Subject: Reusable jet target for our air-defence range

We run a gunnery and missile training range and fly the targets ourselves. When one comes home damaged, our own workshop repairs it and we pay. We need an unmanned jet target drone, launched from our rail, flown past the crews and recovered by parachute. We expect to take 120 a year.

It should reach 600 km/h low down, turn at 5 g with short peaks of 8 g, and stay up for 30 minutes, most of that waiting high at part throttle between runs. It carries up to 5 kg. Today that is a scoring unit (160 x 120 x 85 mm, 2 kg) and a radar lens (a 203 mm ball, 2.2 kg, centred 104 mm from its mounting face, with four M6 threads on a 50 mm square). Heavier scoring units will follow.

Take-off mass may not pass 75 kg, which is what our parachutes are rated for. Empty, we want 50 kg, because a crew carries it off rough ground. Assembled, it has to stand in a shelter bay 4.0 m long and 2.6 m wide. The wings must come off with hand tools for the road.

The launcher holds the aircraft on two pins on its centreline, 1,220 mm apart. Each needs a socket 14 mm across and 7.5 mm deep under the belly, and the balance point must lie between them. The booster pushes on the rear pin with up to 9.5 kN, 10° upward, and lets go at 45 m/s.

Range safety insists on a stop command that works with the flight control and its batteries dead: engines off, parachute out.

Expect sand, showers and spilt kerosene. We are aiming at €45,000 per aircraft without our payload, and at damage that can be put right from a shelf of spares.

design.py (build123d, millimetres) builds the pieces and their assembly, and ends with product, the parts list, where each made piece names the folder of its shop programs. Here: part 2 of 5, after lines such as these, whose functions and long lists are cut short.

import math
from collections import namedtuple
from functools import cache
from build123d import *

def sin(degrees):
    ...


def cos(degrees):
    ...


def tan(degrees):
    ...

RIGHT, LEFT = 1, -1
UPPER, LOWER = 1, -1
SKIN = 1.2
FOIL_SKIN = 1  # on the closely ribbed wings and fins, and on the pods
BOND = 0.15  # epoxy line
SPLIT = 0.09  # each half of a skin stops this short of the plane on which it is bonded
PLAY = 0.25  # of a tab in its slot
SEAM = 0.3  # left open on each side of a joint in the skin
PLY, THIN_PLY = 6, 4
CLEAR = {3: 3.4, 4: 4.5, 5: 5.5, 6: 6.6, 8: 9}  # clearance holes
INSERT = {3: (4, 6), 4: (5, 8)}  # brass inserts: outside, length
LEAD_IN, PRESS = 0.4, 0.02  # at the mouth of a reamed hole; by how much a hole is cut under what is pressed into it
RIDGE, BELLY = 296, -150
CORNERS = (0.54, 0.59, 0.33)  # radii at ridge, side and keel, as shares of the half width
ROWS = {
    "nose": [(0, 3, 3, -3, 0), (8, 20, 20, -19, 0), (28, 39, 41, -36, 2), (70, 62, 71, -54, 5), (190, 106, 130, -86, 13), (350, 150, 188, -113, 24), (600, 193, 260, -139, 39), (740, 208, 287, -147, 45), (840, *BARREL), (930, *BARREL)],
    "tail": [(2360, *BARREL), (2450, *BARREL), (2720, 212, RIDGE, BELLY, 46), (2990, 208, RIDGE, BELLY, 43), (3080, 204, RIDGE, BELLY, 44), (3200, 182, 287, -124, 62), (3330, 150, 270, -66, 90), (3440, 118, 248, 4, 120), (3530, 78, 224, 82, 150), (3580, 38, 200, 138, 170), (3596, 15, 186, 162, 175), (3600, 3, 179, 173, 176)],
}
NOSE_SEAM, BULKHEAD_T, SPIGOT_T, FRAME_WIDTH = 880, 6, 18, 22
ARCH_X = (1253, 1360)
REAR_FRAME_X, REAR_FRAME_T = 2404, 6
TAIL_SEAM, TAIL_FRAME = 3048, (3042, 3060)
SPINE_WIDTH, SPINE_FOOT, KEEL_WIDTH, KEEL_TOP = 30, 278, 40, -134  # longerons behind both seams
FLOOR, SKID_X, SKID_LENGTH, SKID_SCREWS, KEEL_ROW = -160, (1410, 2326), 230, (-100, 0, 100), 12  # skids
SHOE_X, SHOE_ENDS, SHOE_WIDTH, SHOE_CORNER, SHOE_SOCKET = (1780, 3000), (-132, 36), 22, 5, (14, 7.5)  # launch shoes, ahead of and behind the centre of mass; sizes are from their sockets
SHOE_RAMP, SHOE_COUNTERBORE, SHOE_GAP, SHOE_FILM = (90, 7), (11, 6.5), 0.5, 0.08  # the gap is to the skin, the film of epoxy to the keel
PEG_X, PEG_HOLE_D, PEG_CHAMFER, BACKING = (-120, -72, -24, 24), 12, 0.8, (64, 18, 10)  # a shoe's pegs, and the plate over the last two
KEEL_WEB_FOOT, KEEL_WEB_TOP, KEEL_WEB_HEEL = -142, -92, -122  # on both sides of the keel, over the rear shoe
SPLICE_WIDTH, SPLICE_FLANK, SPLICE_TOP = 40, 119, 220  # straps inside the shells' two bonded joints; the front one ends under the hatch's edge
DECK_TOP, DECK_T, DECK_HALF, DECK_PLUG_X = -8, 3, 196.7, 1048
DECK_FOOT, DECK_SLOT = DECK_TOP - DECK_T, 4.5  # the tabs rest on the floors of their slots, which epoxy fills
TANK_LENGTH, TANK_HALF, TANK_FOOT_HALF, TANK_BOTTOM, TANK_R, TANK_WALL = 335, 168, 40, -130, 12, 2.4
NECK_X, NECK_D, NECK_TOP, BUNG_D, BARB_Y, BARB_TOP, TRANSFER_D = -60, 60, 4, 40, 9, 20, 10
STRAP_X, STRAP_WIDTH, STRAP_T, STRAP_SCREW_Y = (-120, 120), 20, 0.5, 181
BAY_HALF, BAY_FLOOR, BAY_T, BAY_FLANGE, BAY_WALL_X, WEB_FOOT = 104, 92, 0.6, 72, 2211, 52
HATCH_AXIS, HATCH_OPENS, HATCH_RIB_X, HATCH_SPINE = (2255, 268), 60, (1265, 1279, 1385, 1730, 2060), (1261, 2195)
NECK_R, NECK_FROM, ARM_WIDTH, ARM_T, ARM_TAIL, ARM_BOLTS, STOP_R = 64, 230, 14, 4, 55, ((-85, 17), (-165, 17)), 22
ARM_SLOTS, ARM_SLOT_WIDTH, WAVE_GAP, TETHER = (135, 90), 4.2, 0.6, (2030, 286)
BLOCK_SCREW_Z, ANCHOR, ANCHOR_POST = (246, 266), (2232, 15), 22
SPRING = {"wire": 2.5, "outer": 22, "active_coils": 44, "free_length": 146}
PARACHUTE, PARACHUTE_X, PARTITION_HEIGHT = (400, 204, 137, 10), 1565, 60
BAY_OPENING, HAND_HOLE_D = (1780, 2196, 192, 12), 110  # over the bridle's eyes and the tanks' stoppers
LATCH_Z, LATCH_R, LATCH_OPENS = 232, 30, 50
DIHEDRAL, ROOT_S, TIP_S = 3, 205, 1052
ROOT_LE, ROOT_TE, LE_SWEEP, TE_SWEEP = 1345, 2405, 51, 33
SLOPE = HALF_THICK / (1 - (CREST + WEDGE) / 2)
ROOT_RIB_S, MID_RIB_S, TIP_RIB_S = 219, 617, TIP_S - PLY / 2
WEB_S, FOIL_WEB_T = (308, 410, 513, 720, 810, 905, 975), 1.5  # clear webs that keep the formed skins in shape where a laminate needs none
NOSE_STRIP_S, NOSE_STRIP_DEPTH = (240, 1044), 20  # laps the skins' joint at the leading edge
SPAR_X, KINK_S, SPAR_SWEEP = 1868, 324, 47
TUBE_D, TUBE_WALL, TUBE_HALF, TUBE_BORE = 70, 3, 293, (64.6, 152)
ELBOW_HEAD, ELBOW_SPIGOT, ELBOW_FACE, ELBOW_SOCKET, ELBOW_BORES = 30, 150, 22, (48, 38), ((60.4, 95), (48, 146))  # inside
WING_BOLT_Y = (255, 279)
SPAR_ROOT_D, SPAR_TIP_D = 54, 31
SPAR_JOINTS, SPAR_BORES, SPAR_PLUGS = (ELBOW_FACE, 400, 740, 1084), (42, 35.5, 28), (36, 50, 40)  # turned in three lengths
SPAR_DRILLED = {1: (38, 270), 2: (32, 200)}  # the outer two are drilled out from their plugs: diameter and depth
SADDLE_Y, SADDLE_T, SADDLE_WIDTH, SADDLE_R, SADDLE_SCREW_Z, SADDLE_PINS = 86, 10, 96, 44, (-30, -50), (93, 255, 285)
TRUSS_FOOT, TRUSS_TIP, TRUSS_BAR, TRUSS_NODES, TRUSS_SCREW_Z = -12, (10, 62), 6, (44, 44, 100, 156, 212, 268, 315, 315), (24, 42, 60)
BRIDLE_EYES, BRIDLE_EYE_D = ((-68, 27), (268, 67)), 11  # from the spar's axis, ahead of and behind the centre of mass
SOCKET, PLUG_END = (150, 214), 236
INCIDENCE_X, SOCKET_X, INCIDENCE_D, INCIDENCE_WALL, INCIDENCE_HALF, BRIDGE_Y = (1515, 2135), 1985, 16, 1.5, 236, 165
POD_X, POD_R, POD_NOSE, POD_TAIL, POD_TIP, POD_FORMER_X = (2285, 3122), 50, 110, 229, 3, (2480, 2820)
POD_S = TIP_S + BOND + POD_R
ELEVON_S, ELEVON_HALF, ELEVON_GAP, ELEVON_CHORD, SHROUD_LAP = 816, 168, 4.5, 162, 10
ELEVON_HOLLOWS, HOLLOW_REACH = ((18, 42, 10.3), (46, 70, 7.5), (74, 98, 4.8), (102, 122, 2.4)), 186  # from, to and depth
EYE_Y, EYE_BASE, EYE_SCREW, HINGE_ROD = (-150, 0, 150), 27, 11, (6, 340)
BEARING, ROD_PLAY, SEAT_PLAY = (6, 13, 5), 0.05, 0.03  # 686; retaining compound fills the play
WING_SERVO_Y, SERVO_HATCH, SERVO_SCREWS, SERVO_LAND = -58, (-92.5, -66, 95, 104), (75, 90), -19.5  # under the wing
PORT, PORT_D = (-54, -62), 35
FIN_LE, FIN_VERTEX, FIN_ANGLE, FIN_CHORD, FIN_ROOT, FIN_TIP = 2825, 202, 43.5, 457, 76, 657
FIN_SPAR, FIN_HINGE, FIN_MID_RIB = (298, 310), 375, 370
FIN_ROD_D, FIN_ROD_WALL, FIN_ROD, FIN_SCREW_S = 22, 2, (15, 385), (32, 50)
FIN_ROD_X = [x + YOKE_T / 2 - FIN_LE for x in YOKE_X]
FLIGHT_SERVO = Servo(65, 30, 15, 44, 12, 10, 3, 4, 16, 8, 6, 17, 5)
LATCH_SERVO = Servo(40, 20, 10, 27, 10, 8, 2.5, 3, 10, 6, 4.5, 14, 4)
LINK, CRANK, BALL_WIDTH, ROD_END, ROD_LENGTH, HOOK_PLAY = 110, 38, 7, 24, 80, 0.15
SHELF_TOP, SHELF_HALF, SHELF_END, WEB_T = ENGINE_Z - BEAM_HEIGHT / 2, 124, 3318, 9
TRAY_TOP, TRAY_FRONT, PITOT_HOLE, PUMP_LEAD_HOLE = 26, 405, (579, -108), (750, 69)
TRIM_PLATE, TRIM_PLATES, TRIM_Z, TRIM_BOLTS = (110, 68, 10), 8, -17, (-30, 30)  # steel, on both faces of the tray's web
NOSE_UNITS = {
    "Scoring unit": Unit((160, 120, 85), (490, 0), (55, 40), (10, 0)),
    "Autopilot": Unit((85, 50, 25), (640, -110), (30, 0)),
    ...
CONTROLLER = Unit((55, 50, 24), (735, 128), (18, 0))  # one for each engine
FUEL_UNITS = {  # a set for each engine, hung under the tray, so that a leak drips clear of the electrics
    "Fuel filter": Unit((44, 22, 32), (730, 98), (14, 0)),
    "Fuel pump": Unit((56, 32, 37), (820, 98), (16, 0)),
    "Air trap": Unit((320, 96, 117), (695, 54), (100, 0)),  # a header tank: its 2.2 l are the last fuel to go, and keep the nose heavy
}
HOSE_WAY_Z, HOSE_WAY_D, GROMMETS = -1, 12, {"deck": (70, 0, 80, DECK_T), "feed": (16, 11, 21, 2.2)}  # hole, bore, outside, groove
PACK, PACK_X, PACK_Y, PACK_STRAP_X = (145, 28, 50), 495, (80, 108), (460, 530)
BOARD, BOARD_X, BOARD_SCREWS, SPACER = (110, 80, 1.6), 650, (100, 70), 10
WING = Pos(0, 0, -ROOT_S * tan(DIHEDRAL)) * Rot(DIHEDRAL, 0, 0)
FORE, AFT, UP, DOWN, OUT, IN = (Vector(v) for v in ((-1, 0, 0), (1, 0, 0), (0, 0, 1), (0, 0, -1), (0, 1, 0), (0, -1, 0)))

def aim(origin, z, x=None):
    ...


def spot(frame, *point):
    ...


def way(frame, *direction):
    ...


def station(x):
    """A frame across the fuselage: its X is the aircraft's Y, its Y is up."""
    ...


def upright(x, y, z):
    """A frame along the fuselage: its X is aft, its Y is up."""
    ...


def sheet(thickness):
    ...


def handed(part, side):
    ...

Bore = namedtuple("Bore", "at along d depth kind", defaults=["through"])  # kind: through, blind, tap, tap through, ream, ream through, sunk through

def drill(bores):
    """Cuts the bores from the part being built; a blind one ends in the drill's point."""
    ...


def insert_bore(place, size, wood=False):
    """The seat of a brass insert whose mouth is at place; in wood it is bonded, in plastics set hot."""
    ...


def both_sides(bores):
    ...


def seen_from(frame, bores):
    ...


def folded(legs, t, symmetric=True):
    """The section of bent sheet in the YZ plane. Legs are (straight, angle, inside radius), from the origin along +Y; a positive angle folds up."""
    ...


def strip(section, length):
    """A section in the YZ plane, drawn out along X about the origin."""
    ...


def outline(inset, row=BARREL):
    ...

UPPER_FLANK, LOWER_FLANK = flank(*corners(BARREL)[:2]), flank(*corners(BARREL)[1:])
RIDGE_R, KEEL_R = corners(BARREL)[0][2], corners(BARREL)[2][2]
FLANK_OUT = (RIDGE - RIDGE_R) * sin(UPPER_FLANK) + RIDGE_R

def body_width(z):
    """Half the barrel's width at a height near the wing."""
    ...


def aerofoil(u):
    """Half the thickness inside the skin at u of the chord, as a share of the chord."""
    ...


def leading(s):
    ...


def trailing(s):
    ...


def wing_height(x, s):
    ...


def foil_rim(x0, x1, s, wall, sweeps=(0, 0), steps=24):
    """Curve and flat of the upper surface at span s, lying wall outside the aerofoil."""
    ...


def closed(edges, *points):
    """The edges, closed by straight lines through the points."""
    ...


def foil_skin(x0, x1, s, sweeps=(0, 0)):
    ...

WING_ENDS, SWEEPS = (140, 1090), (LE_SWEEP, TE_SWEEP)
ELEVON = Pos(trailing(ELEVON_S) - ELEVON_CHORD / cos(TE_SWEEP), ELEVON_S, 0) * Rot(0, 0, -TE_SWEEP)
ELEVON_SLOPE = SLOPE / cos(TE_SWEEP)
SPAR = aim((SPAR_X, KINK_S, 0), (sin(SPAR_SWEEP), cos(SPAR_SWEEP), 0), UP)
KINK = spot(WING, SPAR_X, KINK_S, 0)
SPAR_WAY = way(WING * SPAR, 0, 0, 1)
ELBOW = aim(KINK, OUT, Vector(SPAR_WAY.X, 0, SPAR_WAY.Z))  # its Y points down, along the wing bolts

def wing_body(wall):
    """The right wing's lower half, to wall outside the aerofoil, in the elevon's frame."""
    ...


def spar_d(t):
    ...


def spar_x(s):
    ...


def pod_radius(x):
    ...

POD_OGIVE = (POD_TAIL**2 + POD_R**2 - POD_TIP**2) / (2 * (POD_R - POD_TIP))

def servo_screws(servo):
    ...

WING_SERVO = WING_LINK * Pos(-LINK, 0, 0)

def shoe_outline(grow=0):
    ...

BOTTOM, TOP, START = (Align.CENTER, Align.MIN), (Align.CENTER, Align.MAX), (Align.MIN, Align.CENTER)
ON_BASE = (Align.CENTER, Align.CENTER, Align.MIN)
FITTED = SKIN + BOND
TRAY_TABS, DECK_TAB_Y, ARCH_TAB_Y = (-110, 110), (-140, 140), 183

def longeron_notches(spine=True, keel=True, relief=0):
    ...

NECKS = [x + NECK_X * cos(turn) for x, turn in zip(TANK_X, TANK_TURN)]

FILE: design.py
def bevelled(width, crown, radius, back, outside=False):
    """Six corners (y, z): three facets that follow an arc through z = crown, and a flat back. Radius is negative where the arc hangs down."""
    lift = (width / 3) ** 2 / (8 * radius) if outside else 0
    facets = [(y, round(crown + lift - radius + math.copysign(math.sqrt(radius**2 - y * y), radius), 2)) for y in (-width / 2, -width / 6, width / 6, width / 2)]
    return [(round(y, 2), z) for y, z in facets] + [(width / 2, back), (-width / 2, back)]


SPINE_SECTION = bevelled(SPINE_WIDTH, RIDGE - SKIN - 0.1, RIDGE_R - SKIN, SPINE_FOOT)
SECTIONS = {"keel": bevelled(KEEL_WIDTH, BELLY + SKIN + 0.08, SKIN - CORNERS[2] * ROWS["tail"][4][1], KEEL_TOP)}  # the belly sharpens toward the tail
SKID_SECTION = bevelled(KEEL_WIDTH, BELLY - 0.03, -KEEL_R, FLOOR, outside=True)
LONGERONS = {"front": (NOSE_SEAM, ARCH_X[0] + 1), "rear": (BAY_WALL_X, TAIL_FRAME[1]), "hatch": HATCH_SPINE, "keel": (NOSE_SEAM, TAIL_FRAME[1])}


def longeron_bores(which):
    if which == "hatch":
        return [Bore(Vector(x, SPINE_WIDTH / 2, z), IN, CLEAR[4], SPINE_WIDTH + 2) for x, z in (TETHER, *((HATCH_AXIS[0] + x, HATCH_AXIS[1] + z) for x, z in ARM_BOLTS))]
    seats = [insert_bore(Pos(x + dx, KEEL_ROW, KEEL_TOP), 4, wood=True)._replace(depth=16, kind="through") for x in SKID_X for dx in SKID_SCREWS]
    holes = [Bore(Vector(x + dx, 0, KEEL_TOP), DOWN, PEG_HOLE_D, 16) for x in SHOE_X for dx in PEG_X]
    return both_sides(seats) + holes if which == "keel" else []


def make_longeron(which):
    x0, x1 = LONGERONS[which]
    with BuildPart() as longeron:
        with BuildSketch(Plane(station(x0))):
            Polygon(*SECTIONS.get(which, SPINE_SECTION[::-1]), align=None)
        extrude(amount=x1 - x0, dir=AFT)
        drill(longeron_bores(which))
    return longeron.part


def make_keel_web():
    """The booster pushes below the keel and upward; two webs carry that bending to the rear frame and the tail frame."""
    x0, x1 = REAR_FRAME_X + REAR_FRAME_T / 2, TAIL_FRAME[0]
    with BuildPart() as web:
        with BuildSketch(sheet(THIN_PLY)):
            Polygon((x0, KEEL_WEB_FOOT), (x1, KEEL_WEB_FOOT), (x1, KEEL_WEB_HEEL), (SHOE_X[1] + PEG_X[1], KEEL_WEB_TOP), (SHOE_X[1] + PEG_X[0], KEEL_WEB_TOP), (x0, KEEL_TOP), align=None)
        extrude(amount=THIN_PLY)
    return web.part


SKID_HOLES = [(x, y) for x in SKID_SCREWS for y in (-KEEL_ROW, KEEL_ROW)]


def make_skid():
    with BuildPart() as skid:
        with BuildSketch(Plane(station(-SKID_LENGTH / 2))):
            Polygon(*SKID_SECTION[::-1], align=None)
        extrude(amount=SKID_LENGTH, dir=AFT)
        with Locations(*(aim((x, y, FLOOR), DOWN) for x, y in SKID_HOLES)):
            CounterSinkHole(CLEAR[4] / 2, 4.5, depth=15, counter_sink_angle=90)
    return skid.part


SHOE_TOP, PEG_D = min(z for _, z in SECTIONS["keel"]) - SHOE_FILM, PEG_HOLE_D - 2 * BOND
SHOE_HOLES = [(x, 0) for x in PEG_X[2:]]


def make_launch_shoe():
    """Takes the launcher's pin, or at the rear the booster's thrust pin. Four pegs, bonded into the keel, pass the thrust on; the screws draw two of them up against the backing plate."""
    nose, (run, rise) = SHOE_ENDS[0], SHOE_RAMP
    with BuildPart() as shoe:
        extrude(Pos(0, 0, FLOOR) * shoe_outline(), amount=SHOE_TOP - FLOOR)
        with BuildSketch(Plane.XZ):
            Polygon((nose, FLOOR), (nose + run, FLOOR), (nose, FLOOR + rise), align=None)
        extrude(amount=SHOE_WIDTH, both=True, mode=Mode.SUBTRACT)
        with Locations(*((x, 0, SHOE_TOP) for x in PEG_X)):
            Cylinder(PEG_D / 2, KEEL_TOP - SHOE_TOP, align=ON_BASE)
        chamfer(shoe.edges().group_by(Axis.Z)[-1], PEG_CHAMFER)
        with Locations(*(aim((x, y, FLOOR), DOWN) for x, y in SHOE_HOLES)):
            CounterBoreHole(CLEAR[6] / 2, SHOE_COUNTERBORE[0] / 2, SHOE_COUNTERBORE[1], depth=KEEL_TOP - FLOOR)
        with Locations(aim((0, 0, FLOOR), DOWN)):
            Hole(SHOE_SOCKET[0] / 2, SHOE_SOCKET[1])
    return shoe.part


BACKING_BORES = [Bore(Vector(x, y, BACKING[2] / 2), DOWN, 6, BACKING[2], "tap through") for x, y in SHOE_HOLES]


def make_backing_plate():
    length, width, thickness = BACKING
    with BuildPart() as plate:
        with BuildSketch(sheet(thickness)):
            RectangleRounded(length, width, 6)
        extrude(amount=thickness)
        drill(BACKING_BORES)
    return plate.part


# ---- Tanks

TANK_TOP = DECK_FOOT
TANK_SHOULDER = TANK_BOTTOM + (TANK_HALF - TANK_FOOT_HALF) * tan(90 + LOWER_FLANK)


def tank_body(inset=0):
    """The tank's outside, or with an inset the room in it."""
    shift = inset * tan((90 + LOWER_FLANK) / 2), inset * tan(-LOWER_FLANK / 2)
    right = [(TANK_FOOT_HALF - shift[0], TANK_BOTTOM + inset), (TANK_HALF - inset, TANK_SHOULDER + shift[1]), (TANK_HALF - inset, TANK_TOP - inset)]
    with BuildPart() as body:
        with BuildSketch(Plane.YZ):
            Polygon(*right, *((-y, z) for y, z in right[::-1]), align=None)
        extrude(amount=TANK_LENGTH / 2 - inset, both=True)
        fillet(body.edges(), TANK_R - inset)
        with Locations((NECK_X, 0, TANK_TOP - 10)):
            Cylinder(NECK_D / 2 - inset, NECK_TOP - TANK_TOP + 10 - inset, align=(Align.CENTER, Align.CENTER, Align.MIN))
        fillet(body.edges().group_by(Axis.Z)[-1], 6 - inset)
        if inset:
            fillet([e for e in body.edges().filter_by(GeomType.CIRCLE) if abs(e.radius + inset - NECK_D / 2) < 0.01 and e.center().Z < TANK_TOP], inset)
        with Locations((0, 0, TANK_TOP + 11)), GridLocations(TANK_LENGTH / 3, 0, 3, 1):
            Cylinder(15 + inset, 2 * TANK_HALF + 2, rotation=(90, 0, 0), mode=Mode.SUBTRACT)  # beads that keep the top flat
    return body.part


TANK_BORES = [Bore(Vector(NECK_X, 0, NECK_TOP), DOWN, BUNG_D, 6)]


def make_tank():
    with BuildPart() as tank:
        add(tank_body())
        add(tank_body(TANK_WALL), mode=Mode.SUBTRACT)
        drill(TANK_BORES)
    return tank.part


def strap_legs():
    """From the middle of the tank's bottom, up its side, and out under the deck."""
    low, high, r = 90 + LOWER_FLANK, -LOWER_FLANK, TANK_R
    side = (TANK_HALF - TANK_FOOT_HALF) / cos(low)
    return [(TANK_FOOT_HALF - r * tan(low / 2), low, r), (side - r * tan(low / 2) - r * tan(high / 2), high, r), (TANK_TOP - TANK_SHOULDER - r * tan(high / 2) - 1 - STRAP_T, -90, 1), (19, 0, 0)]


def make_tank_strap():
    with BuildPart() as strap:
        add(strip(folded(strap_legs(), STRAP_T), STRAP_WIDTH))
        with Locations((0, -STRAP_SCREW_Y, 150), (0, STRAP_SCREW_Y, 150)):
            Hole(CLEAR[4] / 2)
    return strap.part


# ---- Parachute bay and hatch

def bay_legs():
    """Floor, wall, and the flange that lies under the flank and makes the hatch's seat."""
    r, turn = 1.5, -(180 - UPPER_FLANK)
    centre_z = (FLANK_OUT - FITTED - r - BAY_T - (BAY_HALF + r) * cos(UPPER_FLANK)) / sin(UPPER_FLANK)
    return [(BAY_HALF - r - BAY_T, 90, r), (centre_z - BAY_FLOOR - r - BAY_T, turn, r), (BAY_FLANGE, 0, 0)]


BAY = (ARCH_X[1] + PLY / 2, BAY_WALL_X - PLY / 2)
BAY_MIDDLE = sum(BAY) / 2
BAY_NOTCH = (SPLICE_WIDTH / 2 - PLY / 2 + 0.5, 3)  # the flanges give way to the front splices: length, and depth in the wall


def make_parachute_bay():
    (x0, x1, width, corner), (wall, _, r) = BAY_OPENING, bay_legs()[1]
    with BuildPart() as bay:
        add(strip(folded(bay_legs(), BAY_T), BAY[1] - BAY[0]))
        with BuildSketch():
            with Locations((x0 - BAY_MIDDLE, 0)):
                RectangleRounded(x1 - x0, width, corner, align=START)
            with Locations((NECKS[0] - BAY_MIDDLE, 0)):
                Circle(HAND_HOLE_D / 2)
        extrude(amount=BAY_T, mode=Mode.SUBTRACT)
        with Locations((BAY[0] - BAY_MIDDLE, 0, 0)):
            with Locations((0, 0, BAY_T + r + wall - BAY_NOTCH[1])):
                Box(2 * BAY_NOTCH[0], 2 * BAY_HALF + 1, 50, align=ON_BASE, mode=Mode.SUBTRACT)
            with Locations((0, -BAY_HALF - 50.1, 0), (0, BAY_HALF + 50.1, 0)):
                Box(2 * BAY_NOTCH[0], 100, 200, align=ON_BASE, mode=Mode.SUBTRACT)
    return bay.part


def make_bay_partition():
    """Keeps the parachute's bag forward against the booster's push."""
    with BuildPart() as partition:
        with BuildSketch(sheet(PLY)):
            RectangleRounded(2 * (BAY_HALF - BAY_T - BOND), PARTITION_HEIGHT, 3, align=BOTTOM)
        extrude(amount=PLY)
    return partition.part


def make_hatch_rib():
    """The first two hold the latch pin."""
    with BuildPart() as rib:
        with BuildSketch(sheet(PLY)):
            add(outline(FITTED))
            with Locations((0, LATCH_Z + LATCH_R - 12)):
                Rectangle(500, 500, align=TOP, mode=Mode.SUBTRACT)
            add(longeron_notches(keel=False), mode=Mode.SUBTRACT)
            with Locations((0, LATCH_Z + LATCH_R)):
                Circle(2.65, mode=Mode.SUBTRACT)
        extrude(amount=PLY)
    return rib.part


HATCH_ARM_BORES = [Bore(Vector(x, 0, ARM_T / 2), DOWN, d - PRESS, ARM_T, "ream through") for x, d in ((0, 6), (ARM_TAIL, 5))]


def make_hatch_arm():
    """A gooseneck that swings round the edge of the opening. The lid's two bolts lie in slots, the front one upright and the rear one leaning toward it, so it can leave them only nose first."""
    bend = Vector(NECK_R * cos(NECK_FROM), NECK_R * sin(NECK_FROM))
    with BuildPart() as arm:
        with BuildSketch(sheet(ARM_T)):
            Circle(9)
            SlotCenterPoint((ARM_TAIL / 2, 0), (ARM_TAIL, 0), ARM_WIDTH)
            SlotCenterPoint(bend / 2, bend, ARM_WIDTH)
            SlotArc(Edge.make_circle(NECK_R, start_angle=167, end_angle=NECK_FROM), ARM_WIDTH)
            with Locations((ARM_BOLTS[1][0] - 10, ARM_BOLTS[0][1] - 2.5)):
                RectangleRounded(10 - ARM_BOLTS[1][0] - NECK_R + 6, 16, 4, align=START)
            with Locations(*(Pos(x, z) * Rot(0, 0, lean) for (x, z), lean in zip(ARM_BOLTS, ARM_SLOTS))):
                SlotCenterPoint((10, 0), (20, 0), ARM_SLOT_WIDTH, mode=Mode.SUBTRACT)
        extrude(amount=ARM_T)
        drill(HATCH_ARM_BORES)
    return arm.part


STOP_ANGLE = -HATCH_OPENS - math.degrees(math.asin((ARM_WIDTH / 2 + 2.5) / STOP_R))
STOP_PIN = (STOP_R * cos(STOP_ANGLE), STOP_R * sin(STOP_ANGLE))


def make_hinge_block():
    front, width = BAY_WALL_X + PLY / 2 - HATCH_AXIS[0], SPINE_WIDTH - 0.6
    with BuildPart() as block:
        with BuildSketch(sheet(width)) as side:
            with Locations((front, SPINE_FOOT - HATCH_AXIS[1])):
                Rectangle(12 - front, 42, align=(Align.MIN, Align.MAX))
            fillet(side.vertices().group_by(Axis.X)[-1].sort_by(Axis.Y)[0], 8)
            Circle(3.12, mode=Mode.SUBTRACT)
            with Locations(STOP_PIN):
                Circle(2.6, mode=Mode.SUBTRACT)
            with Locations((-18, -11)):
                SlotOverall(28, 14, rotation=90, mode=Mode.SUBTRACT)
        extrude(amount=width)
        drill([insert_bore(aim((front, z - HATCH_AXIS[1], 0), FORE), 4) for z in BLOCK_SCREW_Z])
    return block.part


def spring_ends():
    """Where its hooks leave the anchor post and the pin in the arms' tails."""
    low, high = Vector(ANCHOR[0], 0, ANCHOR[1]), Vector(HATCH_AXIS[0] + ARM_TAIL, 0, HATCH_AXIS[1])
    along = (high - low).normalized()
    return low + along * 2.7, high - along * 2.6


def make_hatch_spring():
    low, high = spring_ends()
    with BuildPart() as spring:
        with BuildSketch():
            Circle(SPRING["outer"] / 2)
            Circle(SPRING["outer"] / 2 - SPRING["wire"], mode=Mode.SUBTRACT)
        extrude(amount=round((high - low).length, 1))
    return spring.part


def double_d(servo, play):
    with BuildSketch() as hole:
        Circle((servo.shaft + play) / 2)
        Rectangle(servo.shaft + 1, servo.flats + play, mode=Mode.INTERSECT)
    return hole.sketch


def make_latch_hook():
    """X points at the pin. The beak is concentric with the servo, so the spring doesn't turn it; its tip is a ramp."""
    inner, outer = LATCH_R + 2.6, LATCH_R + 11
    polar = lambda r, a: (r * cos(a), r * sin(a))
    with BuildPart() as hook:
        with BuildSketch(sheet(LATCH_SERVO.arm)):
            with BuildLine():
                Polyline(polar(inner, -7), polar(inner + 2.5, -16), polar(outer, -14))
                RadiusArc(polar(outer, -14), polar(outer, 28), -outer)
                Polyline(polar(outer, 28), polar(7, 100), polar(7, -40), polar(24, 10), polar(inner, 9))
                RadiusArc(polar(inner, 9), polar(inner, -7), inner)
            make_face()
            Circle(8)
            add(double_d(LATCH_SERVO, HOOK_PLAY), mode=Mode.SUBTRACT)
        extrude(amount=LATCH_SERVO.arm)
    return hook.part


# ---- Equipment tray in the nose

TRAY_WEB_TABS = (560, 690)


def unit_screws(unit, side=RIGHT):
    return [(unit.at[0] + k * unit.screw[0], side * (unit.at[1] + k * unit.screw[1])) for k in (-1, 1)]


def board_screws():
    return [(BOARD_X + i * BOARD_SCREWS[0] / 2, j * BOARD_SCREWS[1] / 2) for i in (-1, 1) for j in (-1, 1)]


def make_nose_tray():
    right = [(TRAY_FRONT, 136), (700, 160), (NOSE_SEAM, 160)]
    pairs = [p for unit in (CONTROLLER, *FUEL_UNITS.values()) for side in (RIGHT, LEFT) for p in unit_screws(unit, side)]
    with BuildPart() as tray:
        with BuildSketch(sheet(PLY)) as plan:
            Polygon(*((x, -y) for x, y in right), *right[::-1], align=None)
            fillet(plan.vertices().group_by(Axis.X)[0], 15)
            with Locations(*((NOSE_SEAM, y) for y in TRAY_TABS)):
                Rectangle(BULKHEAD_T, 60, align=START)
            with Locations(*((x, 0) for x in TRAY_WEB_TABS)):
                Rectangle(40 + PLAY, WEB_T + PLAY, mode=Mode.SUBTRACT)
            with Locations(*((x, side * sum(PACK_Y) / 2) for x in PACK_STRAP_X for side in (RIGHT, LEFT))), GridLocations(0, 2 * PACK[1] + 2, 1, 2):
                SlotOverall(32, 4.4, mode=Mode.SUBTRACT)
            with Locations(*(p for unit in NOSE_UNITS.values() for p in unit_screws(unit)), *pairs):
                Circle(CLEAR[4] / 2, mode=Mode.SUBTRACT)
            with Locations(*board_screws()):
                Circle(CLEAR[3] / 2, mode=Mode.SUBTRACT)
            with Locations(PITOT_HOLE, *((PUMP_LEAD_HOLE[0], side * PUMP_LEAD_HOLE[1]) for side in (RIGHT, LEFT))):
                Circle(6, mode=Mode.SUBTRACT)
        extrude(amount=PLY)
    return tray.part


TRIM_X = TRAY_FRONT + TRIM_PLATE[0] / 2


def make_tray_web():
    """Carries the tray and the trim plates through the bulkhead, into the keel and the deck."""
    top, chin, end = TRAY_TOP - PLY, TRIM_Z - TRIM_PLATE[1] / 2, ARCH_X[1] - PLY / 2
    with BuildPart() as web:
        with BuildSketch(sheet(WEB_T)):
            Polygon((TRAY_FRONT, top), (TRAY_FRONT, chin), (TRAY_FRONT + TRIM_PLATE[0], chin), (NOSE_SEAM, KEEL_TOP + 6), (NOSE_SEAM, KEEL_TOP), (end, KEEL_TOP), (end, DECK_FOOT), (NOSE_SEAM, DECK_FOOT), (NOSE_SEAM, top), align=None)
            with Locations(*((x, top) for x in TRAY_WEB_TABS)):
                Rectangle(40, PLY, align=BOTTOM)
            for x, z, r in ((565, -20, 18), (640, -29, 23), (715, -37, 26), (795, -45, 28), (985, -72, 28), (1085, -74, 32), (1185, -72, 38), (1290, -72, 40)):
                with Locations((x, z)):
                    Circle(r, mode=Mode.SUBTRACT)
            with Locations((DECK_PLUG_X, DECK_FOOT)):
                SlotOverall(GROMMETS["deck"][2] + 10, 6, mode=Mode.SUBTRACT)
            with Locations(*((TRIM_X + x, TRIM_Z) for x in TRIM_BOLTS)):
                Circle(CLEAR[8] / 2, mode=Mode.SUBTRACT)
        extrude(amount=WEB_T)
    return web.part


def make_trim_plate():
    """Nose weight against the engines; a heavier scoring unit takes the place of one or more."""
    length, height, thickness = TRIM_PLATE
    with BuildPart() as plate:
        with BuildSketch(sheet(thickness)):
            RectangleRounded(length, height, 4)
            with Locations(*((x, 0) for x in TRIM_BOLTS)):
                Circle(CLEAR[8] / 2, mode=Mode.SUBTRACT)
        extrude(amount=thickness)
    return plate.part


def make_power_board():
    with BuildPart() as board:
        with BuildSketch():
            RectangleRounded(*BOARD[:2], 3)
            with GridLocations(*BOARD_SCREWS, 2, 2):
                Circle(1.6, mode=Mode.SUBTRACT)
        extrude(amount=BOARD[2])
    return board.part


# ---- Wing

def root_edge(face):
    """Where a skin meets the fuselage, from the leading edge aft."""
    points = []
    for u in (0, 0.015, 0.04, 0.09, 0.16, 0.26, 0.38, 0.5, 0.6, 0.72, 0.86, 1):
        s = ROOT_S
        for _ in range(6):
            height = (trailing(s) - leading(s)) * aerofoil(u)
            s += max(body_width(p.Z) + 1.4 - p.Y for p in (spot(WING, 0, s, face * h) for h in (height, height + FOIL_SKIN)))
        points.append((leading(s) + u * (trailing(s) - leading(s)), s))
    return points


def tip_edge():
    """Where a skin meets the pod."""
    xs = [leading(TIP_S) + u * (trailing(TIP_S) - leading(TIP_S)) for u in (0, 0.1, 0.25, 0.4, 0.55, 0.7, 0.85, 1)]
    points = [(x, POD_S - 1 - math.sqrt(pod_radius(x) ** 2 - wing_height(x, TIP_S + 8) ** 2)) for x in xs]
    return [*points[:-1], (trailing(points[-1][1]), points[-1][1])]


def wing_plan(face):
    root, tip = root_edge(face), tip_edge()
    with BuildSketch() as plan:
        with BuildLine():
            Spline(*root)
            Line(root[-1], tip[-1])
            Spline(*tip)
            Polyline(tip[0], (tip[0][0] - 30, tip[0][1]), (root[0][0] - 30, root[0][1]), root[0])
        make_face()
    return plan.sketch


def elevon_plan(half, front, back):
    """A parallelogram in the elevon's frame, with its ends in the line of flight."""
    return [(x, (end * half + x * sin(TE_SWEEP)) / cos(TE_SWEEP)) for x, end in ((front, -1), (back, -1), (back, 1), (front, 1))]


def servo_hatch_outline(grow):
    x, y, length, width = SERVO_HATCH
    with BuildSketch() as hatch:
        with Locations((x, y)):
            RectangleRounded(length + 2 * grow, width + 2 * grow, 8 + grow)
    return hatch.sketch

def wing_openings(face):
    with BuildSketch() as openings:
        Polygon(*elevon_plan(ELEVON_HALF, -SHROUD_LAP, ELEVON_CHORD + 20), align=None)
        fillet(openings.vertices().group_by(Axis.X)[0], 3.2)
        if face == UPPER:
            with Locations(PORT):
                Circle(PORT_D / 2 + 0.2)
        else:
            add(servo_hatch_outline(0.5))
            with Locations(*(Vector(*tuple(spot((WING * ELEVON).inverse() * p, 0, 0, 10))[:2]) for p in wing_bolts())):
                Circle(9)
    return ELEVON * openings.sketch


def wing_bolts():
    return [aim(spot(ELBOW, 0, TUBE_D / 2, y - KINK.Y), way(ELBOW, 0, 1, 0)) for y in WING_BOLT_Y]


@cache
def make_wing_skin(face=UPPER, side=RIGHT):
    """All four are drawn crown up; the right lower and the left upper one are mirror images of what is drawn."""
    if face * side < 0:
        return make_wing_skin(face, -side).mirror(Plane.XZ)
    with BuildPart() as wing_skin:
        add(Solid.make_loft([foil_skin(leading(s), trailing(s), s, SWEEPS) for s in WING_ENDS], ruled=True))
        extrude(Pos(0, 0, SPLIT) * wing_plan(face), amount=70, dir=UP, mode=Mode.INTERSECT)
        extrude(Pos(0, 0, -5) * wing_openings(face), amount=70, dir=UP, mode=Mode.SUBTRACT)
    return wing_skin.part


REAR_SPAR = -EYE_BASE - PLY / 2  # its middle, in the elevon's frame
RIBLET_S = [ELEVON_S + end * (ELEVON_HALF + 1 + PLY / 2) for end in (-1, 1)]
WING_LEAD = -66  # the servo's lead runs this far ahead of the hinge


def halving(own, other):
    """A slot that lets a rib and the rear spar cross, from their thicknesses."""
    return (other + own * sin(TE_SWEEP)) / cos(TE_SWEEP) + PLAY


def ahead_of_hinge(x, s):
    """Station, at span s, of the line that is x in the elevon's frame."""
    return trailing(s) + (x - ELEVON_CHORD) / cos(TE_SWEEP)


def rib_blank(s, t=PLY, start=None, nose=8):
    """What fits inside the skins on both faces of a rib, with its half of the joint with the rear spar."""
    height = lambda x: min(wing_height(x, s + ds) for ds in (-t / 2, t / 2)) - BOND
    x0, x1, x2 = leading(s + t / 2) + nose, ahead_of_hinge(REAR_SPAR, s) - 12, trailing(s - t / 2) - 26
    curve = [] if start else [(x, height(x)) for x in (x0 + (x1 - x0) * (k / 16) ** 1.8 for k in range(17))]
    flat = [(start or x1, height(start or x1)), (x2, height(x2))]
    with BuildSketch() as blank:
        with BuildLine():
            if curve:
                Spline(*curve)
            Polyline(*flat, (x2, 0))
            Line(((curve or flat)[0][0], 0), (curve or flat)[0])
            mirror(about=Plane.XZ)
        make_face()
        with Locations((ahead_of_hinge(REAR_SPAR, s), 0)):
            Rectangle(halving(t, PLY), 30, align=TOP, mode=Mode.SUBTRACT)
    return blank.sketch


def spar_hole(s, t=PLY):
    """The swept spar passes a rib at a slant; inboard of the kink a web stands on the elbow."""
    r = spar_d((s - KINK_S) / cos(SPAR_SWEEP) - 2 * t) / 2 + 0.06
    with BuildSketch() as hole:
        if s < KINK_S:
            with Locations((SPAR_X, (KINK_S - s) * tan(DIHEDRAL))):
                Circle(TUBE_D / 2 + BOND)
        else:
            with Locations((spar_x(s), 0)):
                Rectangle(t * tan(SPAR_SWEEP), 2 * r)
                with GridLocations(t * tan(SPAR_SWEEP), 0, 2, 1):
                    Ellipse(r / cos(SPAR_SWEEP) + 0.6, r)
    return hole.sketch


LEAD_BENDS = (PLUG_END + 50, MID_RIB_S - 70)
BEHIND_STRIP = (NOSE_STRIP_DEPTH + 1) / cos(LE_SWEEP)


def lead_x(s):
    """The servo's lead runs from the root's plug to the rear spar, then along it."""
    s0, s1 = LEAD_BENDS
    return ahead_of_hinge(WING_LEAD, s) if s >= s1 else SOCKET_X + (ahead_of_hinge(WING_LEAD, s1) - SOCKET_X) * (s - s0) / (s1 - s0)


def row_of_holes(s, x, limit):
    """(station, radius) from x toward limit, each as large as the wing's depth allows."""
    sense, holes = math.copysign(1, limit - x), []
    while (r := round(0.64 * wing_height(x, s))) > 8 and (limit - x) * sense > r:
        holes.append((x, r))
        x += sense * (2 * r + 11)
    return holes


def web_holes(s, end):
    """They lighten a web, and one of them passes the servo's lead and its plug."""
    spar = spar_hole(s, FOIL_WEB_T).bounding_box()
    holes = row_of_holes(s, spar.min.X - 0.64 * wing_height(spar.min.X, s) - 11, leading(s) + BEHIND_STRIP + 14)
    if end > lead_x(s):
        holes += row_of_holes(s, lead_x(s), spar.max.X + 9) + row_of_holes(s, lead_x(s), ahead_of_hinge(REAR_SPAR, s) - 12)[1:]
    with BuildSketch() as row:
        for x, r in holes:
            with Locations((x, 0)):
                Circle(r)
    return row.sketch


def make_root_rib():
    """The centre spar passes it freely; the incidence tubes fit its slots in height only."""
    chord_z = spot(WING, 0, ROOT_RIB_S, 0).Z
    with BuildPart() as rib:
        with BuildSketch(sheet(THIN_PLY)):
            add(rib_blank(ROOT_RIB_S, THIN_PLY))
            with Locations((SPAR_X, KINK.Z - chord_z)):
                Circle(TUBE_D / 2 + 0.75, mode=Mode.SUBTRACT)
            with Locations(*((x, -chord_z) for x in INCIDENCE_X)):
                SlotOverall(INCIDENCE_D + 4, INCIDENCE_D + 0.8, mode=Mode.SUBTRACT)
            with Locations((SOCKET_X, -chord_z)):
                Circle(INCIDENCE_D / 2 + 0.2, mode=Mode.SUBTRACT)
            for x, length, height in ((1600, 100, 48), (1740, 130, 58), (2060, 80, 36)):
                with Locations((x, 0)):
                    SlotOverall(length, height, mode=Mode.SUBTRACT)
        extrude(amount=THIN_PLY)
    return rib.part


def rib_end(s, t):
    """Inboard of the elevon a rib runs to the trailing edge; beside the servo it ends behind the spar, elsewhere at the rear spar."""
    if s < RIBLET_S[0]:
        return trailing(s)
    return spar_hole(s, t).bounding_box().max.X + 6 if abs(s - ELEVON_S) < 50 else ahead_of_hinge(REAR_SPAR - PLY / 2, s - t / 2) - PLAY


def make_wing_rib(s, t):
    """The mid rib or a web, threaded on the spar behind the nose strip."""
    end = rib_end(s, t)
    with BuildPart() as rib:
        with BuildSketch(sheet(t)):
            add(rib_blank(s, t, nose=BEHIND_STRIP))
            with Locations((end, 0)):
                Rectangle(600, 100, align=START, mode=Mode.SUBTRACT)
            add(spar_hole(s, t), mode=Mode.SUBTRACT)
            if s in WEB_S:
                add(web_holes(s, end), mode=Mode.SUBTRACT)
            else:
                with Locations((lead_x(s), 0)):
                    Circle(11, mode=Mode.SUBTRACT)  # for the servo's lead and its plug
        extrude(amount=t)
    return rib.part


def make_wing_web(k):
    return make_wing_rib(WEB_S[k], FOIL_WEB_T)


LEADING_EDGE = aim((ROOT_LE, ROOT_S, 0), (-cos(LE_SWEEP), sin(LE_SWEEP), 0), (sin(LE_SWEEP), cos(LE_SWEEP), 0))  # X along the edge, Z ahead of it
NOSE_STRIP = [round((s - ROOT_S) / cos(LE_SWEEP)) for s in NOSE_STRIP_S]


def wing_nose(wall):
    """The curved part of the wing, to wall outside the aerofoil, in the leading edge's frame."""
    curves = [foil_rim(leading(s), trailing(s), s, wall, SWEEPS)[0] for s in WING_ENDS]
    sections = [Wire([curve, Edge.make_line(curve @ 1, curve.mirror(Plane.XY) @ 1), curve.mirror(Plane.XY)]) for curve in curves]
    return Solid.make_loft(sections, ruled=True).moved(LEADING_EDGE.inverse())


def make_nose_strip():
    with BuildPart() as nose_strip:
        add(wing_nose(-BOND))
        with Locations((NOSE_STRIP[0], 0, -NOSE_STRIP_DEPTH)):
            Box(NOSE_STRIP[1] - NOSE_STRIP[0], 60, 30, align=(Align.MIN, Align.CENTER, Align.MIN), mode=Mode.INTERSECT)
        add(wing_nose(-BOND - FOIL_SKIN), mode=Mode.SUBTRACT)
    return nose_strip.part


def make_tip_rib():
    with BuildPart() as rib:
        with BuildSketch(sheet(PLY)):
            add(rib_blank(TIP_RIB_S))
            add(spar_hole(TIP_RIB_S), mode=Mode.SUBTRACT)
            with Locations(*((x, 0) for x in POD_FORMER_X)):
                Circle(CLEAR[4] / 2, mode=Mode.SUBTRACT)
            with Locations((2555, 0)):
                SlotOverall(100, 24, mode=Mode.SUBTRACT)
        extrude(amount=PLY)
    return rib.part


def make_riblet():
    """Closes the wing beside an end of the elevon; drawn for the inner end."""
    with BuildPart() as riblet:
        with BuildSketch(sheet(PLY)):
            add(rib_blank(RIBLET_S[0], start=ahead_of_hinge(REAR_SPAR, RIBLET_S[0]) - 16))
        extrude(amount=PLY)
    return riblet.part


def make_rear_spar():
    """X runs along the hinge."""
    along = lambda s: (s - ELEVON_S + REAR_SPAR * sin(TE_SWEEP)) / cos(TE_SWEEP)
    x0, x1 = along(ROOT_RIB_S) - 2, along(TIP_RIB_S) + 1
    with BuildPart() as spar:
        with BuildSketch(sheet(PLY)):
            with Locations((x0, 0)):
                Rectangle(x1 - x0, 2 * (ELEVON_SLOPE * (ELEVON_CHORD + EYE_BASE) - BOND), align=START)
            for t, spans in ((PLY, (*RIBLET_S, TIP_RIB_S)), (THIN_PLY, (ROOT_RIB_S, MID_RIB_S)), (FOIL_WEB_T, [s for s in WEB_S if s < RIBLET_S[0]])):
                with Locations(*((along(s), 0) for s in spans)):
                    Rectangle(halving(PLY, t), 30, align=BOTTOM, mode=Mode.SUBTRACT)
            with Locations(*((y, 0) for y in EYE_Y)), GridLocations(0, 2 * EYE_SCREW, 1, 2):
                Circle(CLEAR[3] / 2, mode=Mode.SUBTRACT)
        extrude(amount=PLY)
    return spar.part


CENTRE_TUBE = aim((SPAR_X, 0, KINK.Z), OUT, way(ELBOW, 1, 0, 0))
SADDLES = [upright(SPAR_X, side * SADDLE_Y, KINK.Z) for side in (RIGHT, LEFT)]


def saddle_pins(radius):
    """Round the spar in a saddle's frame; Z points outward."""
    return [aim((radius * cos(a), radius * sin(a), 0), (cos(a), sin(a), 0)) for a in SADDLE_PINS]


def pin_bore(place, depth):
    return Bore(place.position, way(place, 0, 0, -1), 6 - PRESS, depth, "ream through")


CENTRE_TUBE_BORES = [
    *(Bore(Vector(0, TUBE_D / 2, side * y), IN, 8.4, 6) for side in (RIGHT, LEFT) for y in WING_BOLT_Y),
    *seen_from(CENTRE_TUBE, [pin_bore(saddle * pin, TUBE_WALL + 2) for saddle in SADDLES for pin in saddle_pins(TUBE_D / 2)]),
]


def make_tube(d, wall, z0, z1, bores=()):
    with BuildPart() as tube:
        with BuildSketch(Plane.XY.offset(z0)):
            Circle(d / 2)
            if wall:
                Circle(d / 2 - wall, mode=Mode.SUBTRACT)
        extrude(amount=z1 - z0)
        drill(bores)
    return tube.part


def make_centre_spar():
    """Both ends are honed for the wings' spigots."""
    bore, depth = TUBE_BORE
    with BuildPart() as spar:
        add(make_tube(TUBE_D, TUBE_WALL, -TUBE_HALF, TUBE_HALF, CENTRE_TUBE_BORES))
        with Locations(Pos(0, 0, TUBE_HALF), Rot(180, 0, 0) * Pos(0, 0, TUBE_HALF)):
            Hole(bore / 2, depth)
    return spar.part


def make_incidence_tube():
    return make_tube(INCIDENCE_D, INCIDENCE_WALL, -INCIDENCE_HALF, INCIDENCE_HALF)


TRUSS_END = BAY_WALL_X - PLY / 2 - SPAR_X
SADDLE_BORES = [
    *(Bore(Vector(end * SADDLE_WIDTH / 2, z - KINK.Z, 0), FORE * end, 6, 15, "tap") for end in (-1, 1) for z in SADDLE_SCREW_Z),
    *(Bore(Vector(TRUSS_END, z - KINK.Z, 0), FORE, 6, 15, "tap") for z in TRUSS_SCREW_Z),
    *(pin_bore(pin, SADDLE_R - TUBE_D / 2 + 1) for pin in saddle_pins(SADDLE_R)),
    *(Bore(Vector(x, y, face * SADDLE_T / 2), DOWN * face, BRIDLE_EYE_D, SADDLE_T, "sunk through") for x, y in BRIDLE_EYES for face in (UPPER, LOWER)),
]


def truss_windows():
    lower = lambda x: TRUSS_FOOT + (TRUSS_TIP[0] - TRUSS_FOOT) * (x - SADDLE_WIDTH / 2) / (TRUSS_END - SADDLE_WIDTH / 2) + TRUSS_BAR / 2
    upper = lambda x: SADDLE_R + (TRUSS_TIP[1] - SADDLE_R) * x / TRUSS_END - TRUSS_BAR / 2
    nodes, windows = [(x, (upper if k % 2 else lower)(x)) for k, x in enumerate(TRUSS_NODES)], []
    for k in range(len(nodes) - 2):
        with BuildSketch() as window:
            Polygon(*nodes[k : k + 3][:: 1 if k % 2 else -1], align=None)
            offset(amount=-TRUSS_BAR / 2 - 3)
            offset(amount=3)
        windows.append(window.sketch)
    return windows


def make_saddle():
    """Pinned to the centre spar between two floor frames. Its arm takes the swept wing's torque to the bay wall, and two legs of the bridle are spliced to its eyes."""
    half, foot, windows = SADDLE_WIDTH / 2, SADDLE_SCREW_Z[1] - 8 - KINK.Z, truss_windows()
    (eye_x, eye_z), boss = BRIDLE_EYES[0], BRIDLE_EYE_D / 2 + 8
    with BuildPart() as saddle:
        with BuildSketch(sheet(SADDLE_T)):
            Polygon((-half, DECK_FOOT - KINK.Z), (-half, foot), (half, foot), (half, TRUSS_FOOT), (TRUSS_END, TRUSS_TIP[0]), (TRUSS_END, TRUSS_TIP[1]), (0, SADDLE_R), (0, DECK_FOOT - KINK.Z), align=None)
            Polygon((0, SADDLE_R), (eye_x, eye_z + boss), (eye_x - boss * cos(45), eye_z - boss * sin(45)), (2 - SADDLE_R, DECK_FOOT - KINK.Z), (0, DECK_FOOT - KINK.Z), align=None)
            with Locations(*BRIDLE_EYES):
                Circle(boss)
            with Locations(BRIDLE_EYES[1]):
                Rectangle(2 * boss, 14, align=TOP)
            with Locations((0, 6 - SADDLE_R)):
                RectangleRounded(SADDLE_WIDTH - 44, 40, 6, align=TOP, mode=Mode.SUBTRACT)
            Circle(SADDLE_R)
            Circle(TUBE_D / 2 + BOND, mode=Mode.SUBTRACT)
            add(windows, mode=Mode.SUBTRACT)
        extrude(amount=SADDLE_T)
        drill(SADDLE_BORES)
    return saddle.part


SPIGOT_D = TUBE_BORE[0] - 0.2
ELBOW_END = -ELBOW_HEAD - ELBOW_SPIGOT
ELBOW_BEND = math.degrees(math.acos(SPAR_WAY.Y))
ELBOW_TAPS = [Bore(Vector(0, end * SPIGOT_D / 2, y - KINK.Y), IN * end, 8, 11, "tap through") for end in (-1, 1) for y in WING_BOLT_Y]


def make_spar_elbow():
    """Plugs into the centre spar; the swept spar is welded into its ball."""
    r, (wide, wide_depth), (narrow, narrow_depth) = TUBE_D / 2, *ELBOW_BORES
    with BuildPart() as elbow:
        with BuildSketch(Plane.XZ):
            with BuildLine():
                RadiusArc((0, r), (r, 0), r)
                Polyline((r, 0), (r, -ELBOW_HEAD), (SPIGOT_D / 2, -ELBOW_HEAD), (SPIGOT_D / 2, ELBOW_END + 4), (SPIGOT_D / 2 - 1, ELBOW_END), (wide / 2, ELBOW_END), (wide / 2, ELBOW_END + wide_depth),
                         (narrow / 2, ELBOW_END + wide_depth), (narrow / 2, ELBOW_END + narrow_depth), (0, ELBOW_END + narrow_depth), (0, r))
            make_face()
        revolve(axis=Axis.Z)
        with Locations(Rot(0, ELBOW_BEND, 0) * Pos(0, 0, ELBOW_FACE)):
            Cylinder(45, 20, align=(Align.CENTER, Align.CENTER, Align.MIN), mode=Mode.SUBTRACT)
            Hole(ELBOW_SOCKET[0] / 2, ELBOW_SOCKET[1])
        drill(ELBOW_TAPS)
    return elbow.part


def spar_profile(k):
    """(radius, length along the spar) of length k, from its plug to its small end."""
    t0, t1 = SPAR_JOINTS[k : k + 2]
    plug = ((ELBOW_SOCKET[0], *SPAR_BORES)[k] - 0.25) / 2
    return [(plug - 0.8, t0 - SPAR_PLUGS[k]), (plug, t0 - SPAR_PLUGS[k] + 0.8), (plug, t0), (spar_d(t0) / 2, t0), (spar_d(t1) / 2, t1)]


def make_spar(k):
    outside = spar_profile(k)
    with BuildPart() as spar:
        with BuildSketch(Plane.XZ):
            Polygon(*outside, (SPAR_BORES[k] / 2, outside[-1][1]), (SPAR_BORES[k] / 2, outside[0][1]), align=None)
        revolve(axis=Axis.Z)
        if k in SPAR_DRILLED:
            with Locations((0, 0, outside[0][1])):
                Cylinder(SPAR_DRILLED[k][0] / 2, SPAR_DRILLED[k][1], align=ON_BASE, mode=Mode.SUBTRACT)
    return spar.part


def pod_rim(inset):
    """Nose, barrel, ogive and tip."""
    r, tip, x1, x2 = POD_R - inset, POD_TIP - inset, POD_X[0] + POD_NOSE, POD_X[1] - POD_TIP - POD_TAIL
    end = math.degrees(math.atan2(POD_TAIL, POD_OGIVE - POD_R))
    ogive = [Vector(x2 + (POD_OGIVE - inset) * sin(a), POD_R - POD_OGIVE + (POD_OGIVE - inset) * cos(a)) for a in (0, end / 2, end)]
    point = [Vector(POD_X[1] - POD_TIP + tip * sin(a), tip * cos(a)) for a in (end, 60, 90)]
    nose = Edge.make_ellipse(POD_NOSE - inset, r, Plane((x1, 0, 0)), 90, 180)
    return Face(Wire([nose, Edge.make_line((x1, r), (x2, r)), Edge.make_three_point_arc(*ogive), Edge.make_three_point_arc(*point), Edge.make_line(point[2], (POD_X[0] + inset, 0))]))


def pod_window():
    """The spar's end stands in the pod."""
    with BuildSketch() as window:
        with Locations((spar_x(TIP_S) + 2, 0)):
            SlotOverall(62, SPAR_TIP_D + 4)
    return window.sketch


POD_HOLES = [Bore(Vector(x, 0, POD_R), DOWN, CLEAR[4], 3) for x in POD_FORMER_X]


def make_pod_shell(inner=False):
    with BuildPart() as shell:
        revolve((pod_rim(0) - pod_rim(FOIL_SKIN)).faces(), Axis.X, 180)
        split(bisect_by=Plane.XY.offset(SPLIT))
        if inner:
            extrude(pod_window(), amount=POD_R + 1, mode=Mode.SUBTRACT)
            drill(POD_HOLES)
    return shell.part


POD_FORMER_T, POD_FORMER_R = 12, POD_R - FOIL_SKIN - BOND
POD_FORMER_BORES = [insert_bore(aim((POD_FORMER_R, 0, 0), AFT), 4, wood=True)._replace(depth=14)]


def make_pod_former():
    with BuildPart() as former:
        with BuildSketch(sheet(POD_FORMER_T)):
            Circle(POD_FORMER_R)
            with Locations((-3, 0)):
                Circle(38, mode=Mode.SUBTRACT)
        extrude(amount=POD_FORMER_T)
        drill(POD_FORMER_BORES)
    return former.part


# ---- Control surfaces, each routed as two halves

def wedge(chord, slope, front=None):
    """Half the section of a control surface about its hinge, with a round nose or cut square at front."""
    lean = math.degrees(math.atan(slope))
    r = (FOIL_SKIN + slope * chord) * cos(lean)
    with BuildSketch(Plane.XZ) as section:
        with BuildLine():
            if front is None:
                RadiusArc((-r, 0), (r * sin(lean), r * cos(lean)), r)
                Polyline((r * sin(lean), r * cos(lean)), (chord, FOIL_SKIN), (chord, 0), (-r, 0))
            else:
                Polyline((front, 0), (front, FOIL_SKIN + slope * (chord - front)), (chord, FOIL_SKIN), (chord, 0), close=True)
        make_face()
    return section.sketch


def groove(start, end, d):
    """Cuts what a ball mill leaves along the split face."""
    start, end = Vector(start), Vector(end)
    length = (end - start).length
    with BuildSketch() as half:
        SlotCenterPoint((length / 2, 0), (length, 0), d)
        Rectangle(3 * length, d, align=BOTTOM, mode=Mode.INTERSECT)
    cutter = Solid.revolve(half.face(), 360, Axis.X)
    add(cutter.moved(aim(start, UP, end - start) * Rot(-90, 0, 0)), mode=Mode.SUBTRACT)


HORN_Y = WING_SERVO_Y + FLIGHT_SERVO.seat + FLIGHT_SERVO.arm / 2
ELEVON_GROOVES = [((0, -HINGE_ROD[1] / 2), (0, HINGE_ROD[1] / 2), HINGE_ROD[0] + 0.1)]


def elevon_pockets(face):
    """(x0, x1, y, width, corner radius, depth): for the hinge eyes and the horn, and to save weight."""
    spans = lambda x0, x1: ((round(x1 * tan(TE_SWEEP)) - HOLLOW_REACH, HORN_Y - 10), (HORN_Y + 10, round(x0 * tan(TE_SWEEP)) + HOLLOW_REACH))
    hollows = [(x0, x1, (a + b) / 2, b - a, 6.5, depth) for x0, x1, depth in ELEVON_HOLLOWS for a, b in spans(x0, x1)]
    return [(-24, 12, y, 8, 2.2, 12) for y in EYE_Y] + [(-13, 45, HORN_Y, FLIGHT_SERVO.arm + 0.2, 2.2, 9 if face == UPPER else 18), *hollows]


def cut_pockets(pockets):
    for x0, x1, y, width, corner, depth in pockets:
        with BuildSketch() as pocket:
            with Locations((x0, y)):
                RectangleRounded(x1 - x0, width, corner, align=START)
        extrude(pocket.sketch, amount=depth, mode=Mode.SUBTRACT)


def elevon_outline():
    with BuildSketch() as plan:
        Polygon(*elevon_plan(ELEVON_HALF - ELEVON_GAP, -20, ELEVON_CHORD), align=None)
    return plan.sketch


def make_elevon(face=UPPER, side=RIGHT):
    with BuildPart() as half:
        extrude(wedge(ELEVON_CHORD, ELEVON_SLOPE), amount=320, both=True)
        extrude(elevon_outline(), amount=20, mode=Mode.INTERSECT)
        for start, end, d in ELEVON_GROOVES:
            groove(start, end, d)
        cut_pockets(elevon_pockets(face))
    return handed(half.part, face * side)


def make_hinge_rod():
    return make_tube(HINGE_ROD[0] - ROD_PLAY, 0, -HINGE_ROD[1] / 2, HINGE_ROD[1] / 2)


EYE_T = 6
EYE_BORES = [Bore(Vector(0, 0, EYE_T / 2), DOWN, BEARING[1] + SEAT_PLAY, EYE_T, "ream through"), *(Bore(Vector(-EYE_BASE, y, 0), AFT, 3, 7, "tap through") for y in (-EYE_SCREW, EYE_SCREW))]


def make_hinge_eye():
    with BuildPart() as eye:
        with BuildSketch(sheet(EYE_T)) as side:
            Circle(10)
            with Locations((-EYE_BASE, 0)):
                Rectangle(EYE_BASE, 10, align=START)
                Rectangle(7, 2 * EYE_SCREW + 9, align=START)
            fillet([v for v in side.vertices() if abs(abs(v.Y) - 5) < 0.1], 2)
        extrude(amount=EYE_T)
        drill(EYE_BORES)
    return eye.part


CRANK_T = FLIGHT_SERVO.arm
HORN_BORES = [Bore(Vector(0, CRANK, CRANK_T / 2), DOWN, 4, CRANK_T, "tap through")]


def make_elevon_horn():
    """In the link's frame: Y points down."""
    with BuildPart() as horn:
        with BuildSketch(sheet(CRANK_T)):
            Polygon((-10, -8.8), (42, -8.8), (42, 12), (4, CRANK + 4.4), (-5.7, CRANK - 2), (0.5, 18), (-10, 12), align=None)
            with Locations((0, CRANK)):
                Circle(6)
            Circle(HINGE_ROD[0] / 2 + 0.1, mode=Mode.SUBTRACT)
            with Locations((22, 3)):
                Circle(5, mode=Mode.SUBTRACT)  # the epoxy keys through it
        extrude(amount=CRANK_T)
        drill(HORN_BORES)
    return horn.part


CRANK_BORES = [Bore(Vector(CRANK, 0, CRANK_T / 2), DOWN, 4, CRANK_T, "tap through")]


def make_crank():
    """Tight on the flats of each flight servo and each ruddervator's shaft, so that it has no play. The servo's centre screw draws it on, which spares the bearings."""
    with BuildPart() as crank:
        with BuildSketch(sheet(CRANK_T)):
            Circle(9)
            Polygon((0.7, -8.97), (CRANK + 0.5, -5.98), (CRANK + 0.5, 5.98), (0.7, 8.97), align=None)
            with Locations((CRANK, 0)):
                Circle(6)
            add(double_d(FLIGHT_SERVO, -PRESS), mode=Mode.SUBTRACT)
        extrude(amount=CRANK_T)
        drill(CRANK_BORES)
    return crank.part


def servo_hatch_screws():
    x, y = SERVO_HATCH[:2]
    return [aim((x + i * SERVO_SCREWS[0] / 2, y + j * SERVO_SCREWS[1] / 2, SERVO_LAND), DOWN) for i in (-1, 1) for j in (-1, 1)]


def wing_servo_inserts():
    return [WING_SERVO * Pos(x, y, 0) for x, y in servo_screws(FLIGHT_SERVO)]


@cache
def make_servo_cover(side=RIGHT):
    """Lies flush in the lower skin and carries the elevon's servo."""
    if side == LEFT:
        return handed(make_servo_cover(), LEFT)
    with BuildPart() as cover:
        extrude(Pos(0, 0, SERVO_LAND) * servo_hatch_outline(0), amount=-20)
        add(wing_body(FOIL_SKIN), mode=Mode.INTERSECT)
        with BuildSketch(Plane.XY.offset(SERVO_LAND)):
            with Locations((-LINK + 5, WING_SERVO_Y - 28)):
                RectangleRounded(52, 28, 4)
        extrude(amount=-4, mode=Mode.SUBTRACT)
        with BuildSketch(Plane.XY.offset(SERVO_LAND)):
            with Locations(*((-LINK + x, WING_SERVO_Y) for x, _ in servo_screws(FLIGHT_SERVO)[::2])):
                Rectangle(10, 16, align=TOP)
        extrude(amount=13.5 - SERVO_LAND)
        with BuildSketch(Plane.XY.offset(SERVO_LAND)):
            with Locations((-LINK, HORN_Y + 3)):
                RectangleRounded(46, 15, 3)
        extrude(amount=-20, mode=Mode.SUBTRACT)
        drill([insert_bore(p, 4) for p in wing_servo_inserts()])
        with Locations(*(p * Pos(0, 0, 2.6) for p in servo_hatch_screws())):
            CounterSinkHole(CLEAR[3] / 2, 3.36, depth=4, counter_sink_angle=90)
            Cylinder(3.6, 12, align=(Align.CENTER, Align.CENTER, Align.MIN), mode=Mode.SUBTRACT)
    return cover.part


@cache
def make_servo_frame(side=RIGHT):
    """Bonded inside the lower skin, with inserts for the cover's screws."""
    if side == LEFT:
        return handed(make_servo_frame(), LEFT)
    x, y, length, width = SERVO_HATCH
    with BuildPart() as frame:
        extrude(Pos(0, 0, SERVO_LAND + 7.5) * servo_hatch_outline(8), amount=-25)
        add(wing_body(-BOND), mode=Mode.INTERSECT)
        extrude(Pos(0, 0, SERVO_LAND) * servo_hatch_outline(0.5), amount=-20, mode=Mode.SUBTRACT)
        with BuildSketch():
            with Locations((x, y)):
                RectangleRounded(length - 4, SERVO_SCREWS[1] - 11, 2)
        extrude(amount=-25, mode=Mode.SUBTRACT)
        add(Solid.make_cylinder(spar_d(700) / 2 + 1.5, 300, Plane(ELEVON.inverse() * SPAR).offset(640)), mode=Mode.SUBTRACT)
        drill([Bore(p.position, UP, INSERT[3][0], 9) for p in servo_hatch_screws()])
    return frame.part


PORT_AT = Pos(*PORT, ELEVON_SLOPE * (ELEVON_CHORD - PORT[0]))


def make_port():
    """A round plug, bonded flush into the upper skin beside the servo."""
    lean = math.degrees(math.atan(ELEVON_SLOPE))
    with BuildPart() as port:
        Cylinder(PORT_D / 2, 12)
        with Locations(Rot(0, lean, 0) * Pos(0, 0, -BOND / 2 - 0.75)):
            Cylinder(PORT_D / 2 + 2.5, 1.5)
        with Locations(Rot(0, lean, 0) * Pos(0, 0, -BOND / 4)):
            Box(50, 50, 2 * FOIL_SKIN + BOND / 2, mode=Mode.INTERSECT)
    return port.part


# ---- V-tail

def make_fin_skin():
    with BuildPart() as fin_skin:
        extrude(Face(foil_skin(0, FIN_CHORD, (FIN_ROOT - FIN_TIP) / 2)), amount=FIN_TIP - FIN_ROOT, dir=OUT)
        with Locations((FIN_SPAR[1] - SEAM, 0, SPLIT)):
            Box(FIN_CHORD, FIN_TIP, 50, align=(Align.MAX, Align.CENTER, Align.MIN), mode=Mode.INTERSECT)
    return fin_skin.part


FIN_NOSE_RIM = [foil_rim(0, FIN_CHORD, 0, -BOND)[0].position_at(reach, PositionMode.LENGTH) for reach in (1, 3, 6.5, 11, 16.5)]
FIN_NOSE_SECTION = [(round(p.X, 2), round(face * p.Z, 2)) for face in (LOWER, UPPER) for p in FIN_NOSE_RIM[::-face]]
FIN_NOSE = (FIN_ROOT, FIN_TIP - PLY)


def make_fin_nose():
    """Both skins are bonded to it at the leading edge."""
    with BuildPart() as nose_strip:
        with BuildSketch(Plane.XZ.offset(-FIN_NOSE[0])):
            Polygon(*FIN_NOSE_SECTION, align=None)
        extrude(amount=FIN_NOSE[0] - FIN_NOSE[1])
    return nose_strip.part


def make_fin_rib(t=PLY, tip=False):
    """The tip rib closes the fin; the others stand between nose strip and spar."""
    rim = [edge.moved(Rot(-90, 0, 0)) for edge in foil_rim(0, FIN_CHORD, 0, -BOND)]
    front = 0 if tip else max(FIN_NOSE_SECTION)[0]
    with BuildPart() as rib:
        with BuildSketch(sheet(t)):
            add(Face(closed([*rim], (FIN_CHORD, -5), (BOND, -5))))
            with Locations((front, 0)):
                Rectangle(FIN_SPAR[0] - front, 30, align=(Align.MIN, Align.MIN), mode=Mode.INTERSECT)
            mirror(about=Plane.XZ)
            if not tip:
                with Locations((sum(FIN_ROD_X) / 2, 0)), GridLocations((FIN_ROD_X[1] - FIN_ROD_X[0]) / 5, 0, 6, 1):
                    Circle(FIN_ROD_D / 2 + 0.1, mode=Mode.SUBTRACT)
        extrude(amount=t)
    return rib.part


FIN_SPAR_SECTION = [(x, round(face * (SLOPE * (FIN_CHORD - x) - BOND), 2)) for x, face in zip((*FIN_SPAR, *FIN_SPAR[::-1]), (LOWER, LOWER, UPPER, UPPER))]


def make_fin_spar():
    with BuildPart() as spar:
        with BuildSketch(Plane.XZ.offset(-FIN_ROOT)):
            Polygon(*FIN_SPAR_SECTION, align=None)
        extrude(amount=FIN_ROOT - FIN_TIP)
    return spar.part


FIN_ROD_BORES = [Bore(Vector(FIN_ROD_D / 2, 0, s), FORE, 5.2, FIN_ROD_D + 1) for s in FIN_SCREW_S]


def make_fin_rod():
    return make_tube(FIN_ROD_D, FIN_ROD_WALL, *FIN_ROD, FIN_ROD_BORES)
